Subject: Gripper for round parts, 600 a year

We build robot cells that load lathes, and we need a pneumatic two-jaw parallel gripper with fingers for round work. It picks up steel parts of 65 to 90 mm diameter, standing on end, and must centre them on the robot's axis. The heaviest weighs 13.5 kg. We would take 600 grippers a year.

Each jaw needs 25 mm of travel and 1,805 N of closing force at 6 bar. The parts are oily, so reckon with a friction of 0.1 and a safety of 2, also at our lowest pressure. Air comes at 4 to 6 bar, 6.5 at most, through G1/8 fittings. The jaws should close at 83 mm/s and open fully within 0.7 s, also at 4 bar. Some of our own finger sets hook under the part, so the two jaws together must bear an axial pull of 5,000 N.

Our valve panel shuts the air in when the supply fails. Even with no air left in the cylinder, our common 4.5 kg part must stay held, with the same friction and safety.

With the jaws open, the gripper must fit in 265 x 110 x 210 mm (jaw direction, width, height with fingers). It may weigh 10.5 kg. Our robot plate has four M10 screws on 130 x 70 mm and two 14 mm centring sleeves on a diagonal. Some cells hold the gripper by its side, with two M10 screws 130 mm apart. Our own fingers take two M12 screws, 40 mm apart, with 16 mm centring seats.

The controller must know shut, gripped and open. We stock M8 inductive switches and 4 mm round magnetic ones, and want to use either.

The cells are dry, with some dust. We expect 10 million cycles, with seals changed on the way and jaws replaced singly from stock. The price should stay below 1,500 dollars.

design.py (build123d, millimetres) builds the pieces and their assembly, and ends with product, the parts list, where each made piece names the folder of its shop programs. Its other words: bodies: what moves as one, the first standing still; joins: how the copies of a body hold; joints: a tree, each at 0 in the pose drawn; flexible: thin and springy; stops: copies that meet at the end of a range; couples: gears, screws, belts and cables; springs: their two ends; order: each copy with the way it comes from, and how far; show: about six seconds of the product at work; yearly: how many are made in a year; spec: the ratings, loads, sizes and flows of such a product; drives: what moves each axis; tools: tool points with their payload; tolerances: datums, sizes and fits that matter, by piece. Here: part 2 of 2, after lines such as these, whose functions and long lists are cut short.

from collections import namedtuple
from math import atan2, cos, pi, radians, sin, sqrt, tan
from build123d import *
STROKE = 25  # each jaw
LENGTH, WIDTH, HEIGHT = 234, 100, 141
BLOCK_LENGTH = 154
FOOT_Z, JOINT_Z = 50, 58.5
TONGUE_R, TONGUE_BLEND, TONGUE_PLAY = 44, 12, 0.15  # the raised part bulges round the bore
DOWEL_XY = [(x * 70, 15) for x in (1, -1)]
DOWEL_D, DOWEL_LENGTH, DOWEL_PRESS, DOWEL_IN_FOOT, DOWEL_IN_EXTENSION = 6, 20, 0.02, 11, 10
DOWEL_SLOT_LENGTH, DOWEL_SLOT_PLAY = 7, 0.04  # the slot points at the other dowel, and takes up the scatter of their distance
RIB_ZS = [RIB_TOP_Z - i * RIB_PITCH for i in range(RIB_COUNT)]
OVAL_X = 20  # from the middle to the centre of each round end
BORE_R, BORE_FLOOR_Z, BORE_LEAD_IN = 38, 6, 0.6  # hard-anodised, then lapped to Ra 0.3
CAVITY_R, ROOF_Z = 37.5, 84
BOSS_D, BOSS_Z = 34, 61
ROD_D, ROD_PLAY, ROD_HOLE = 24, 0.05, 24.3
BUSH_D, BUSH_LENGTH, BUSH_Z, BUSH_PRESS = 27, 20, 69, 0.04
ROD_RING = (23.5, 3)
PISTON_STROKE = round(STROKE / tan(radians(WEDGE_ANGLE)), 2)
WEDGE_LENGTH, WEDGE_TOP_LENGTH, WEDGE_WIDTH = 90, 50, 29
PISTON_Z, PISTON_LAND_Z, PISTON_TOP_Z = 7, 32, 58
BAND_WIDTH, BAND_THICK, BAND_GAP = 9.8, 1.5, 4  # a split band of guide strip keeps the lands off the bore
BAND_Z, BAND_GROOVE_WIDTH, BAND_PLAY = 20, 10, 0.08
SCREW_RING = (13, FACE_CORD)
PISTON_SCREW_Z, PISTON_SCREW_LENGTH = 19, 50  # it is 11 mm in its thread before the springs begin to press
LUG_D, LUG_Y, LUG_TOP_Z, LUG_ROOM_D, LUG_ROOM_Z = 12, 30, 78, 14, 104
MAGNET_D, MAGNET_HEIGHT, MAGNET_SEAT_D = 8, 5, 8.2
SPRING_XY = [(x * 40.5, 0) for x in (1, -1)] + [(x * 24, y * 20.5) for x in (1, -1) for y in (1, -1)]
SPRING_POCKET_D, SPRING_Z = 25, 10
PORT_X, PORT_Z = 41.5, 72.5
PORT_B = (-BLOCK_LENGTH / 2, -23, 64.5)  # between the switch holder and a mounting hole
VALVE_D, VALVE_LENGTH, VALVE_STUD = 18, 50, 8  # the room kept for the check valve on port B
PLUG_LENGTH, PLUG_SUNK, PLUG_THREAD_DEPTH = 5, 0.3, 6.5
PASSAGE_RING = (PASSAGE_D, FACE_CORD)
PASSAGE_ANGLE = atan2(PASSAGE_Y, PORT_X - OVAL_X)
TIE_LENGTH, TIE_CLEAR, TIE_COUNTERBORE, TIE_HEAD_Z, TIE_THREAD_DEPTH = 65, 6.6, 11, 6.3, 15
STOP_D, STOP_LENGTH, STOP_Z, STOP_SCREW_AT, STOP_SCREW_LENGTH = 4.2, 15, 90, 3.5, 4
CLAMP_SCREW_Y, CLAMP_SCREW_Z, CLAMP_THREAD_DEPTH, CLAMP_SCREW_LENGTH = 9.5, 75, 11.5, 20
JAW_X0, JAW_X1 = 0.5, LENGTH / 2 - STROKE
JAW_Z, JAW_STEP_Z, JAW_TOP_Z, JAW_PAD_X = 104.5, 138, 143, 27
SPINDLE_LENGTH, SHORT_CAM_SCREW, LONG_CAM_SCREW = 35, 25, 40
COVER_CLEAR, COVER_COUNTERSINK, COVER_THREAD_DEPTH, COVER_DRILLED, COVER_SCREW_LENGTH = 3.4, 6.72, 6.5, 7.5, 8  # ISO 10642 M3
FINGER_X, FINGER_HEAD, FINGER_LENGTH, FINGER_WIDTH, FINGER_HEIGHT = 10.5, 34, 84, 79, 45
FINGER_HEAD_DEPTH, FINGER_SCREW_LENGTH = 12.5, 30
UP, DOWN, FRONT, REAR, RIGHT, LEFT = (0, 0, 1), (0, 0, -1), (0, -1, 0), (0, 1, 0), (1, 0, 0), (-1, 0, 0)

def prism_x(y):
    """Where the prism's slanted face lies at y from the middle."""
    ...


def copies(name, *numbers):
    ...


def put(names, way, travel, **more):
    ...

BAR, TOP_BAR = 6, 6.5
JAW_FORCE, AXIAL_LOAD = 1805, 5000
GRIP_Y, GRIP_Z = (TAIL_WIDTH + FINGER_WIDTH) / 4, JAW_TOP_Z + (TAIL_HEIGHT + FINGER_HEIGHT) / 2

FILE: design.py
PISTON_AREA = pi * BORE_R ** 2 + 4 * OVAL_X * BORE_R
CLOSING_THRUST = round(BAR / 10 * (PISTON_AREA - pi * ROD_D ** 2 / 4))
SPRINGS = range(1, len(SPRING_XY) + 1)
DOWEL_FIT_Z = FOOT_Z - DOWEL_IN_EXTENSION / 2
SLOT_FLANKS = [[x, y + side * (DOWEL_D + DOWEL_SLOT_PLAY) / 2, DOWEL_FIT_Z] for x, y in DOWEL_XY[1:] for side in (1, -1)]
OLIVE = "#86855c anodised aluminium"

product = {
    "name": "Pneumatic two-jaw parallel gripper, size 200, with closing springs and prism fingers",
    "yearly": 600,
    "pieces": {
        "Housing": {"folder": "housing", "material": "aluminium 7075-T6", "finish": OLIVE},
        "Spring extension": {"folder": "extension", "material": "aluminium 7075-T6", "finish": OLIVE},
        "Piston": {"folder": "piston", "material": "aluminium 7075-T6", "finish": "anodised aluminium"},
        "Wedge hook": {"folder": "wedge", "material": "case-hardening steel 16MnCr5", "finish": "steel"},
        "Base jaw": {"folder": "jaw", "material": "case-hardening steel 16MnCr5", "finish": "blackened steel"},
        "Prism finger": {"folder": "finger", "material": "case-hardening steel 16MnCr5", "finish": "blackened steel"},
        "Centring sleeve": {"folder": "sleeve", "material": "alloy steel 42CrMo4", "finish": "steel"},
        "Cover": {"folder": "cover", "material": "stainless steel 304", "finish": "stainless steel"},
        "Spring": {"folder": "spring", "material": "spring steel", "finish": "steel"},
        "Inner spring": {"folder": "inner_spring", "material": "spring steel", "finish": "steel"},
        "Spring guide": {"folder": "spring_guide", "material": "free-cutting steel 11SMnPb30", "finish": "zinc steel"},
        "Switch cam": {"folder": "cam", "material": "free-cutting steel 11SMnPb30", "finish": "blackened steel"},
        "Sensor clamp": {"folder": "sensor_clamp", "material": "PA6-GF30", "finish": "black plastic"},
        "Switch stop": {"folder": "switch_stop", "material": "aluminium 6061-T6", "finish": "#1e1e1e anodised aluminium"},
        "Name plate": {"folder": "name_plate", "material": "PET", "finish": "#2a5fae plastic"},
        "Finger screw": {"bought": f"ISO4762 M12x{FINGER_SCREW_LENGTH}", "finish": "blackened steel"},
        "Piston screw": {"bought": f"ISO4762 M12x{PISTON_SCREW_LENGTH}", "finish": "blackened steel"},
        "Extension screw": {"bought": f"ISO4762 M6x{TIE_LENGTH}"},
        "Cover screw": {"bought": f"ISO10642 M3x{COVER_SCREW_LENGTH}", "finish": "steel"},
        "Clamp screw": {"bought": f"ISO4762 M4x{CLAMP_SCREW_LENGTH}"},
        "Short cam screw": {"bought": f"ISO4762 M5x{SHORT_CAM_SCREW}", "finish": "blackened steel"},
        "Long cam screw": {"bought": f"ISO4762 M5x{LONG_CAM_SCREW}", "finish": "blackened steel"},
        "Cam spindle": {"bought": f"ISO4026 M5x{SPINDLE_LENGTH}", "finish": "blackened steel"},
        "Plug": {"bought": f"ISO4026 M5x{PLUG_LENGTH}", "finish": "steel"},
        "Check valve": {"bought": f"piloted check valve G1/8 with hand release, at most {VALVE_LENGTH} long and {VALVE_D} across",
                        "material": "aluminium 6061-T6", "finish": "#1e1e1e anodised aluminium", "grams": 40},
        "Stop screw": {"bought": f"ISO4026 M2x{STOP_SCREW_LENGTH}", "finish": "steel"},
        "Dowel": {"bought": f"ISO2338 {DOWEL_D}x{DOWEL_LENGTH}", "finish": "steel"},
        "Rod bush": {"bought": f"wrapped plain bush {ROD_D} x {BUSH_D} x {BUSH_LENGTH}, steel-backed bronze and PTFE, ISO 3547",
                     "material": "phosphor bronze", "finish": "bronze", "grams": 18},
        "Guide band": {"bought": f"guide strip {BAND_GROOVE_WIDTH} x {BAND_THICK}, filled PTFE, cut to length", "material": "PTFE",
                       "finish": "#5a4632 plastic", "grams": 10, "flexible": True},
        "Magnet": {"bought": f"MAGNET {MAGNET_D}x{MAGNET_HEIGHT}"},
        "Piston seal": {"bought": "X-ring 94.92 x 2.62 NBR 70", "material": "rubber NBR", "finish": "black rubber", "grams": 2},
        "Joint seal": {"bought": "O-ring 104 x 1.5 NBR 70", "material": "rubber NBR", "finish": "black rubber", "grams": 0.7},
        "Rod seal": {"bought": "ORING {}x{}".format(*ROD_RING), "material": "rubber NBR"},
        "Screw seal": {"bought": "ORING {}x{}".format(*SCREW_RING), "material": "rubber NBR"},
        "Passage seal": {"bought": "ORING {}x{}".format(*PASSAGE_RING), "material": "rubber NBR"},
    },
    "bodies": {
        "frame": ["Housing-1", "Spring extension-1"],
        "piston": ["Piston-1", "Wedge hook-1", "Piston screw-1", "Piston seal-1", "Guide band-1", "Screw seal-1", *copies("Magnet", 1, 2)],
        "right jaw": ["Base jaw-1", "Prism finger-1", *copies("Centring sleeve", 1, 2), *copies("Finger screw", 1, 2),
                      "Switch cam-1", "Cam spindle-1", "Short cam screw-1"],
        "left jaw": ["Base jaw-2", "Prism finger-2", *copies("Centring sleeve", 3, 4), *copies("Finger screw", 3, 4),
                     "Switch cam-2", "Cam spindle-2", "Long cam screw-1"],
    },
    "joins": [["Magnet-1", "Piston-1", "glue"], ["Magnet-2", "Piston-1", "glue"], ["Name plate-1", "Housing-1", "glue"],
              *[[name, "Housing-1", "press"] for name in ("Rod bush-1", *copies("Dowel", 1, 2))],
              ["Piston screw-1", "Wedge hook-1", "glue"],
              *[[name, "Housing-1", "glue"] for name in (*copies("Plug", 1, 2, 3, 4, 7), "Check valve-1")],
              *[[name, "Spring extension-1", "glue"] for name in copies("Plug", 5, 6)]],
    # The dowels keep the piston's bore in line with the rod's bush; the slot's width is held from the flank that is datum C
    "tolerances": {
        "Housing": {"features": [{"at": [*DOWEL_XY[1], FOOT_Z + DOWEL_IN_FOOT / 2], "size": "H7", "position": 0.06}]},
        "Spring extension": {"datums": [[0, TONGUE_R, JOINT_Z], [*DOWEL_XY[0], DOWEL_FIT_Z], SLOT_FLANKS[0]],
                             "features": [{"at": SLOT_FLANKS[1], "place": 0.02}]},
    },
    "joints": [
        {"name": "piston", "type": "slide", "on": "frame", "moves": "piston", "at": [0, 0, BUSH_Z + BUSH_LENGTH / 2], "axis": UP, "range": [0, PISTON_STROKE]},
        {"name": "right jaw", "type": "slide", "on": "frame", "moves": "right jaw", "at": [JAW_X1 / 2, 0, RIB_ZS[1]], "axis": RIGHT, "range": [0, STROKE]},
        {"name": "left jaw", "type": "slide", "on": "frame", "moves": "left jaw", "at": [-JAW_X1 / 2, 0, RIB_ZS[1]], "axis": LEFT, "range": [0, STROKE]},
    ],
    "stops": [{"joint": "piston", "at": 0, "between": ["Piston-1", "Spring extension-1"]},
              {"joint": "piston", "at": PISTON_STROKE, "between": ["Piston-1", "Housing-1"]}],
    "couples": [{"follows": name, "drive": "piston", "ratio": STROKE / PISTON_STROKE, "between": [f"Base jaw-{n}", "Wedge hook-1"]}
                for n, name in ((1, "right jaw"), (2, "left jaw"))],
    "springs": [{"copy": f"{name}-{n}", "from": ["piston", [x, y, SPRING_Z]], "to": ["frame", [x, y, ROOF_Z]]}
                for name in ("Spring", "Inner spring") for n, (x, y) in zip(SPRINGS, SPRING_XY)],
    # Supply: filtered air at 4 to 6 bar from a 5/2 valve, through a piloted double check valve; both are the user's.
    # Port A feeds the room under the piston by the passage through the joint, port B the room above it.
    # The gripper's own check valve on port B is piloted from port A's hose, and holds the air if a hose bursts.
    # A stop dumps the supply, and the check valve shuts the air in: the prisms go on holding 417 N at a friction of 0.1,
    # three times the rated 13.5 kg. With the cylinder itself empty, the springs hold 5.4 kg with a safety of 2.
    # Switches (24 V, to the controller's inputs) and hoses are the user's, so the gripper has no cables and no board.
    # Thrust and speed are those of closing; against the springs it opens at 42 mm/s
    "drives": [{"joint": "piston", "by": ["Spring extension-1", "Piston-1"], "rated": CLOSING_THRUST, "peak": round(CLOSING_THRUST * TOP_BAR / BAR), "speed": 83}],
    "tools": [{"on": "Prism finger-1", "at": [0, 0, GRIP_Z], "payload_kg": 13.5}],
    # Slides, bush, bore and seals go together with PTFE grease.
    "order": [
        {"put": ["Housing-1"]},
        put("Rod bush-1", UP, 80),
        put(copies("Dowel", 1, 2), DOWN, 20),
        put("Rod seal-1", DOWN, 40),
        put(copies("Plug", 1, 7), FRONT, 20),
        put(copies("Plug", 2, 3, 4), REAR, 20),
        put("Switch stop-1", DOWN, 70),
        put("Stop screw-1", FRONT, 20),
        put("Name plate-1", FRONT, 20),
        {"group": "right jaw", "steps": [{"put": ["Base jaw-1"]}, put("Switch cam-1", RIGHT, 45), put("Cam spindle-1", RIGHT, 50), put("Short cam screw-1", RIGHT, 55)]},
        {"group": "left jaw", "steps": [{"put": ["Base jaw-2"]}, put("Switch cam-2", LEFT, 25), put("Cam spindle-2", LEFT, 50), put("Long cam screw-1", LEFT, 55)]},
        put("@right jaw", RIGHT, 125),
        put("@left jaw", LEFT, 125),
        # With the jaws 45 out, the rod goes into its bush until the toes are level with the mouths of the T-slots, 40 above
        # the seat. The jaws are pushed 5 in, over the toes. The wedge is then pressed home, and draws them in as its couples say.
        put("Wedge hook-1", UP, 120, aside={
            **{name: [WEDGE_LENGTH / 2, 0, 0] for name in ("Base jaw-1", "Switch cam-1", "Cam spindle-1", "Short cam screw-1")},
            **{name: [-WEDGE_LENGTH / 2, 0, 0] for name in ("Base jaw-2", "Switch cam-2", "Cam spindle-2", "Long cam screw-1")}}),
        put(copies("Spring guide", *SPRINGS), DOWN, 50),
        put(copies("Inner spring", *SPRINGS), DOWN, 80),
        put(copies("Spring", *SPRINGS), DOWN, 80),
        {"group": "piston", "steps": [{"put": ["Piston-1"]}, put(copies("Magnet", 1, 2), UP, 15), put("Screw seal-1", UP, 60),
                                      put("Piston seal-1", DOWN, 20), put("Guide band-1", UP, 65)]},
        # The piston is laid on the free springs. Its screw draws it onto the tang, and lets the springs off again at a seal change
        put("@piston", DOWN, 80),
        put("Piston screw-1", DOWN, 70),
        put("Joint seal-1", DOWN, 65),
        put(copies("Passage seal", 1, 2, 3), DOWN, 65),
        put("Spring extension-1", DOWN, 65),
        put(copies("Extension screw", 1, 2, 3, 4), DOWN, 80),
        put(copies("Plug", 5, 6), DOWN, 20),
        put("Cover-1", UP, 20),
        put(copies("Cover screw", 1, 2, 3, 4), UP, 20),
        put("Sensor clamp-1", RIGHT, 50), put("Sensor clamp-2", RIGHT, 50), put(copies("Clamp screw", 1, 2), RIGHT, 60),
        put("Sensor clamp-3", LEFT, 50), put("Sensor clamp-4", LEFT, 50), put(copies("Clamp screw", 3, 4), LEFT, 60),
        put("Check valve-1", LEFT, 60),
        put(copies("Centring sleeve", 1, 2, 3, 4), UP, 20),
        put(copies("Prism finger", 1, 2), UP, 20),
        put(copies("Finger screw", 1, 2, 3, 4), UP, 70),
    ],
    "show": [{"move": {"piston": PISTON_STROKE}, "seconds": 1.5}, {"move": {"piston": 0}, "seconds": 1},
             {"move": {"piston": PISTON_STROKE}, "seconds": 1.2}, {"move": {"piston": 10}, "seconds": 0.8},
             {"move": {"piston": PISTON_STROKE}, "seconds": 0.8}, {"move": {"piston": 0}, "seconds": 0.7}],
    "spec": {
        "grams": 9300,
        "size": [(LENGTH + BLOCK_LENGTH) / 2 + VALVE_LENGTH, WIDTH, JAW_TOP_Z + FINGER_HEIGHT],
        "mates": [["Housing-1", "G1/8"], ["Spring extension-1", "M10"], ["Base jaw-1", "M12"]],
        "work": [{"drive": "piston", "by": "fluid", "out": name, "travel": STROKE, "newtons": JAW_FORCE, "rated": CLOSING_THRUST}
                 for name in ("right jaw", "left jaw")],
        "loads": [{"in": "Spring extension-1", "bar": TOP_BAR}, {"in": "Housing-1", "bar": TOP_BAR},
                  *[{"on": f"Prism finger-{n}", "newtons": JAW_FORCE, "way": way, "at": [way[0] * prism_x(GRIP_Y), GRIP_Y, GRIP_Z]}
                    for n, way in ((1, RIGHT), (2, LEFT))],
                  *[{"on": f"Prism finger-{n}", "newtons": AXIAL_LOAD / 2, "way": UP} for n in (1, 2)]],
        "flows": [
            {"of": "air", "bar": BAR, "in": [PORT_X, 1 - WIDTH / 2, PORT_Z], "out": [OVAL_X + (BORE_R - 1) * cos(PASSAGE_ANGLE), (1 - BORE_R) * sin(PASSAGE_ANGLE), PISTON_Z + 1], "bore": 3},
            {"of": "air", "bar": BAR, "in": [PORT_B[0] + 1, *PORT_B[1:]], "out": [0, -(BOSS_D / 2 + LUG_Y - LUG_D / 2) / 2, PORT_Z], "bore": 3},
        ],
    },
}
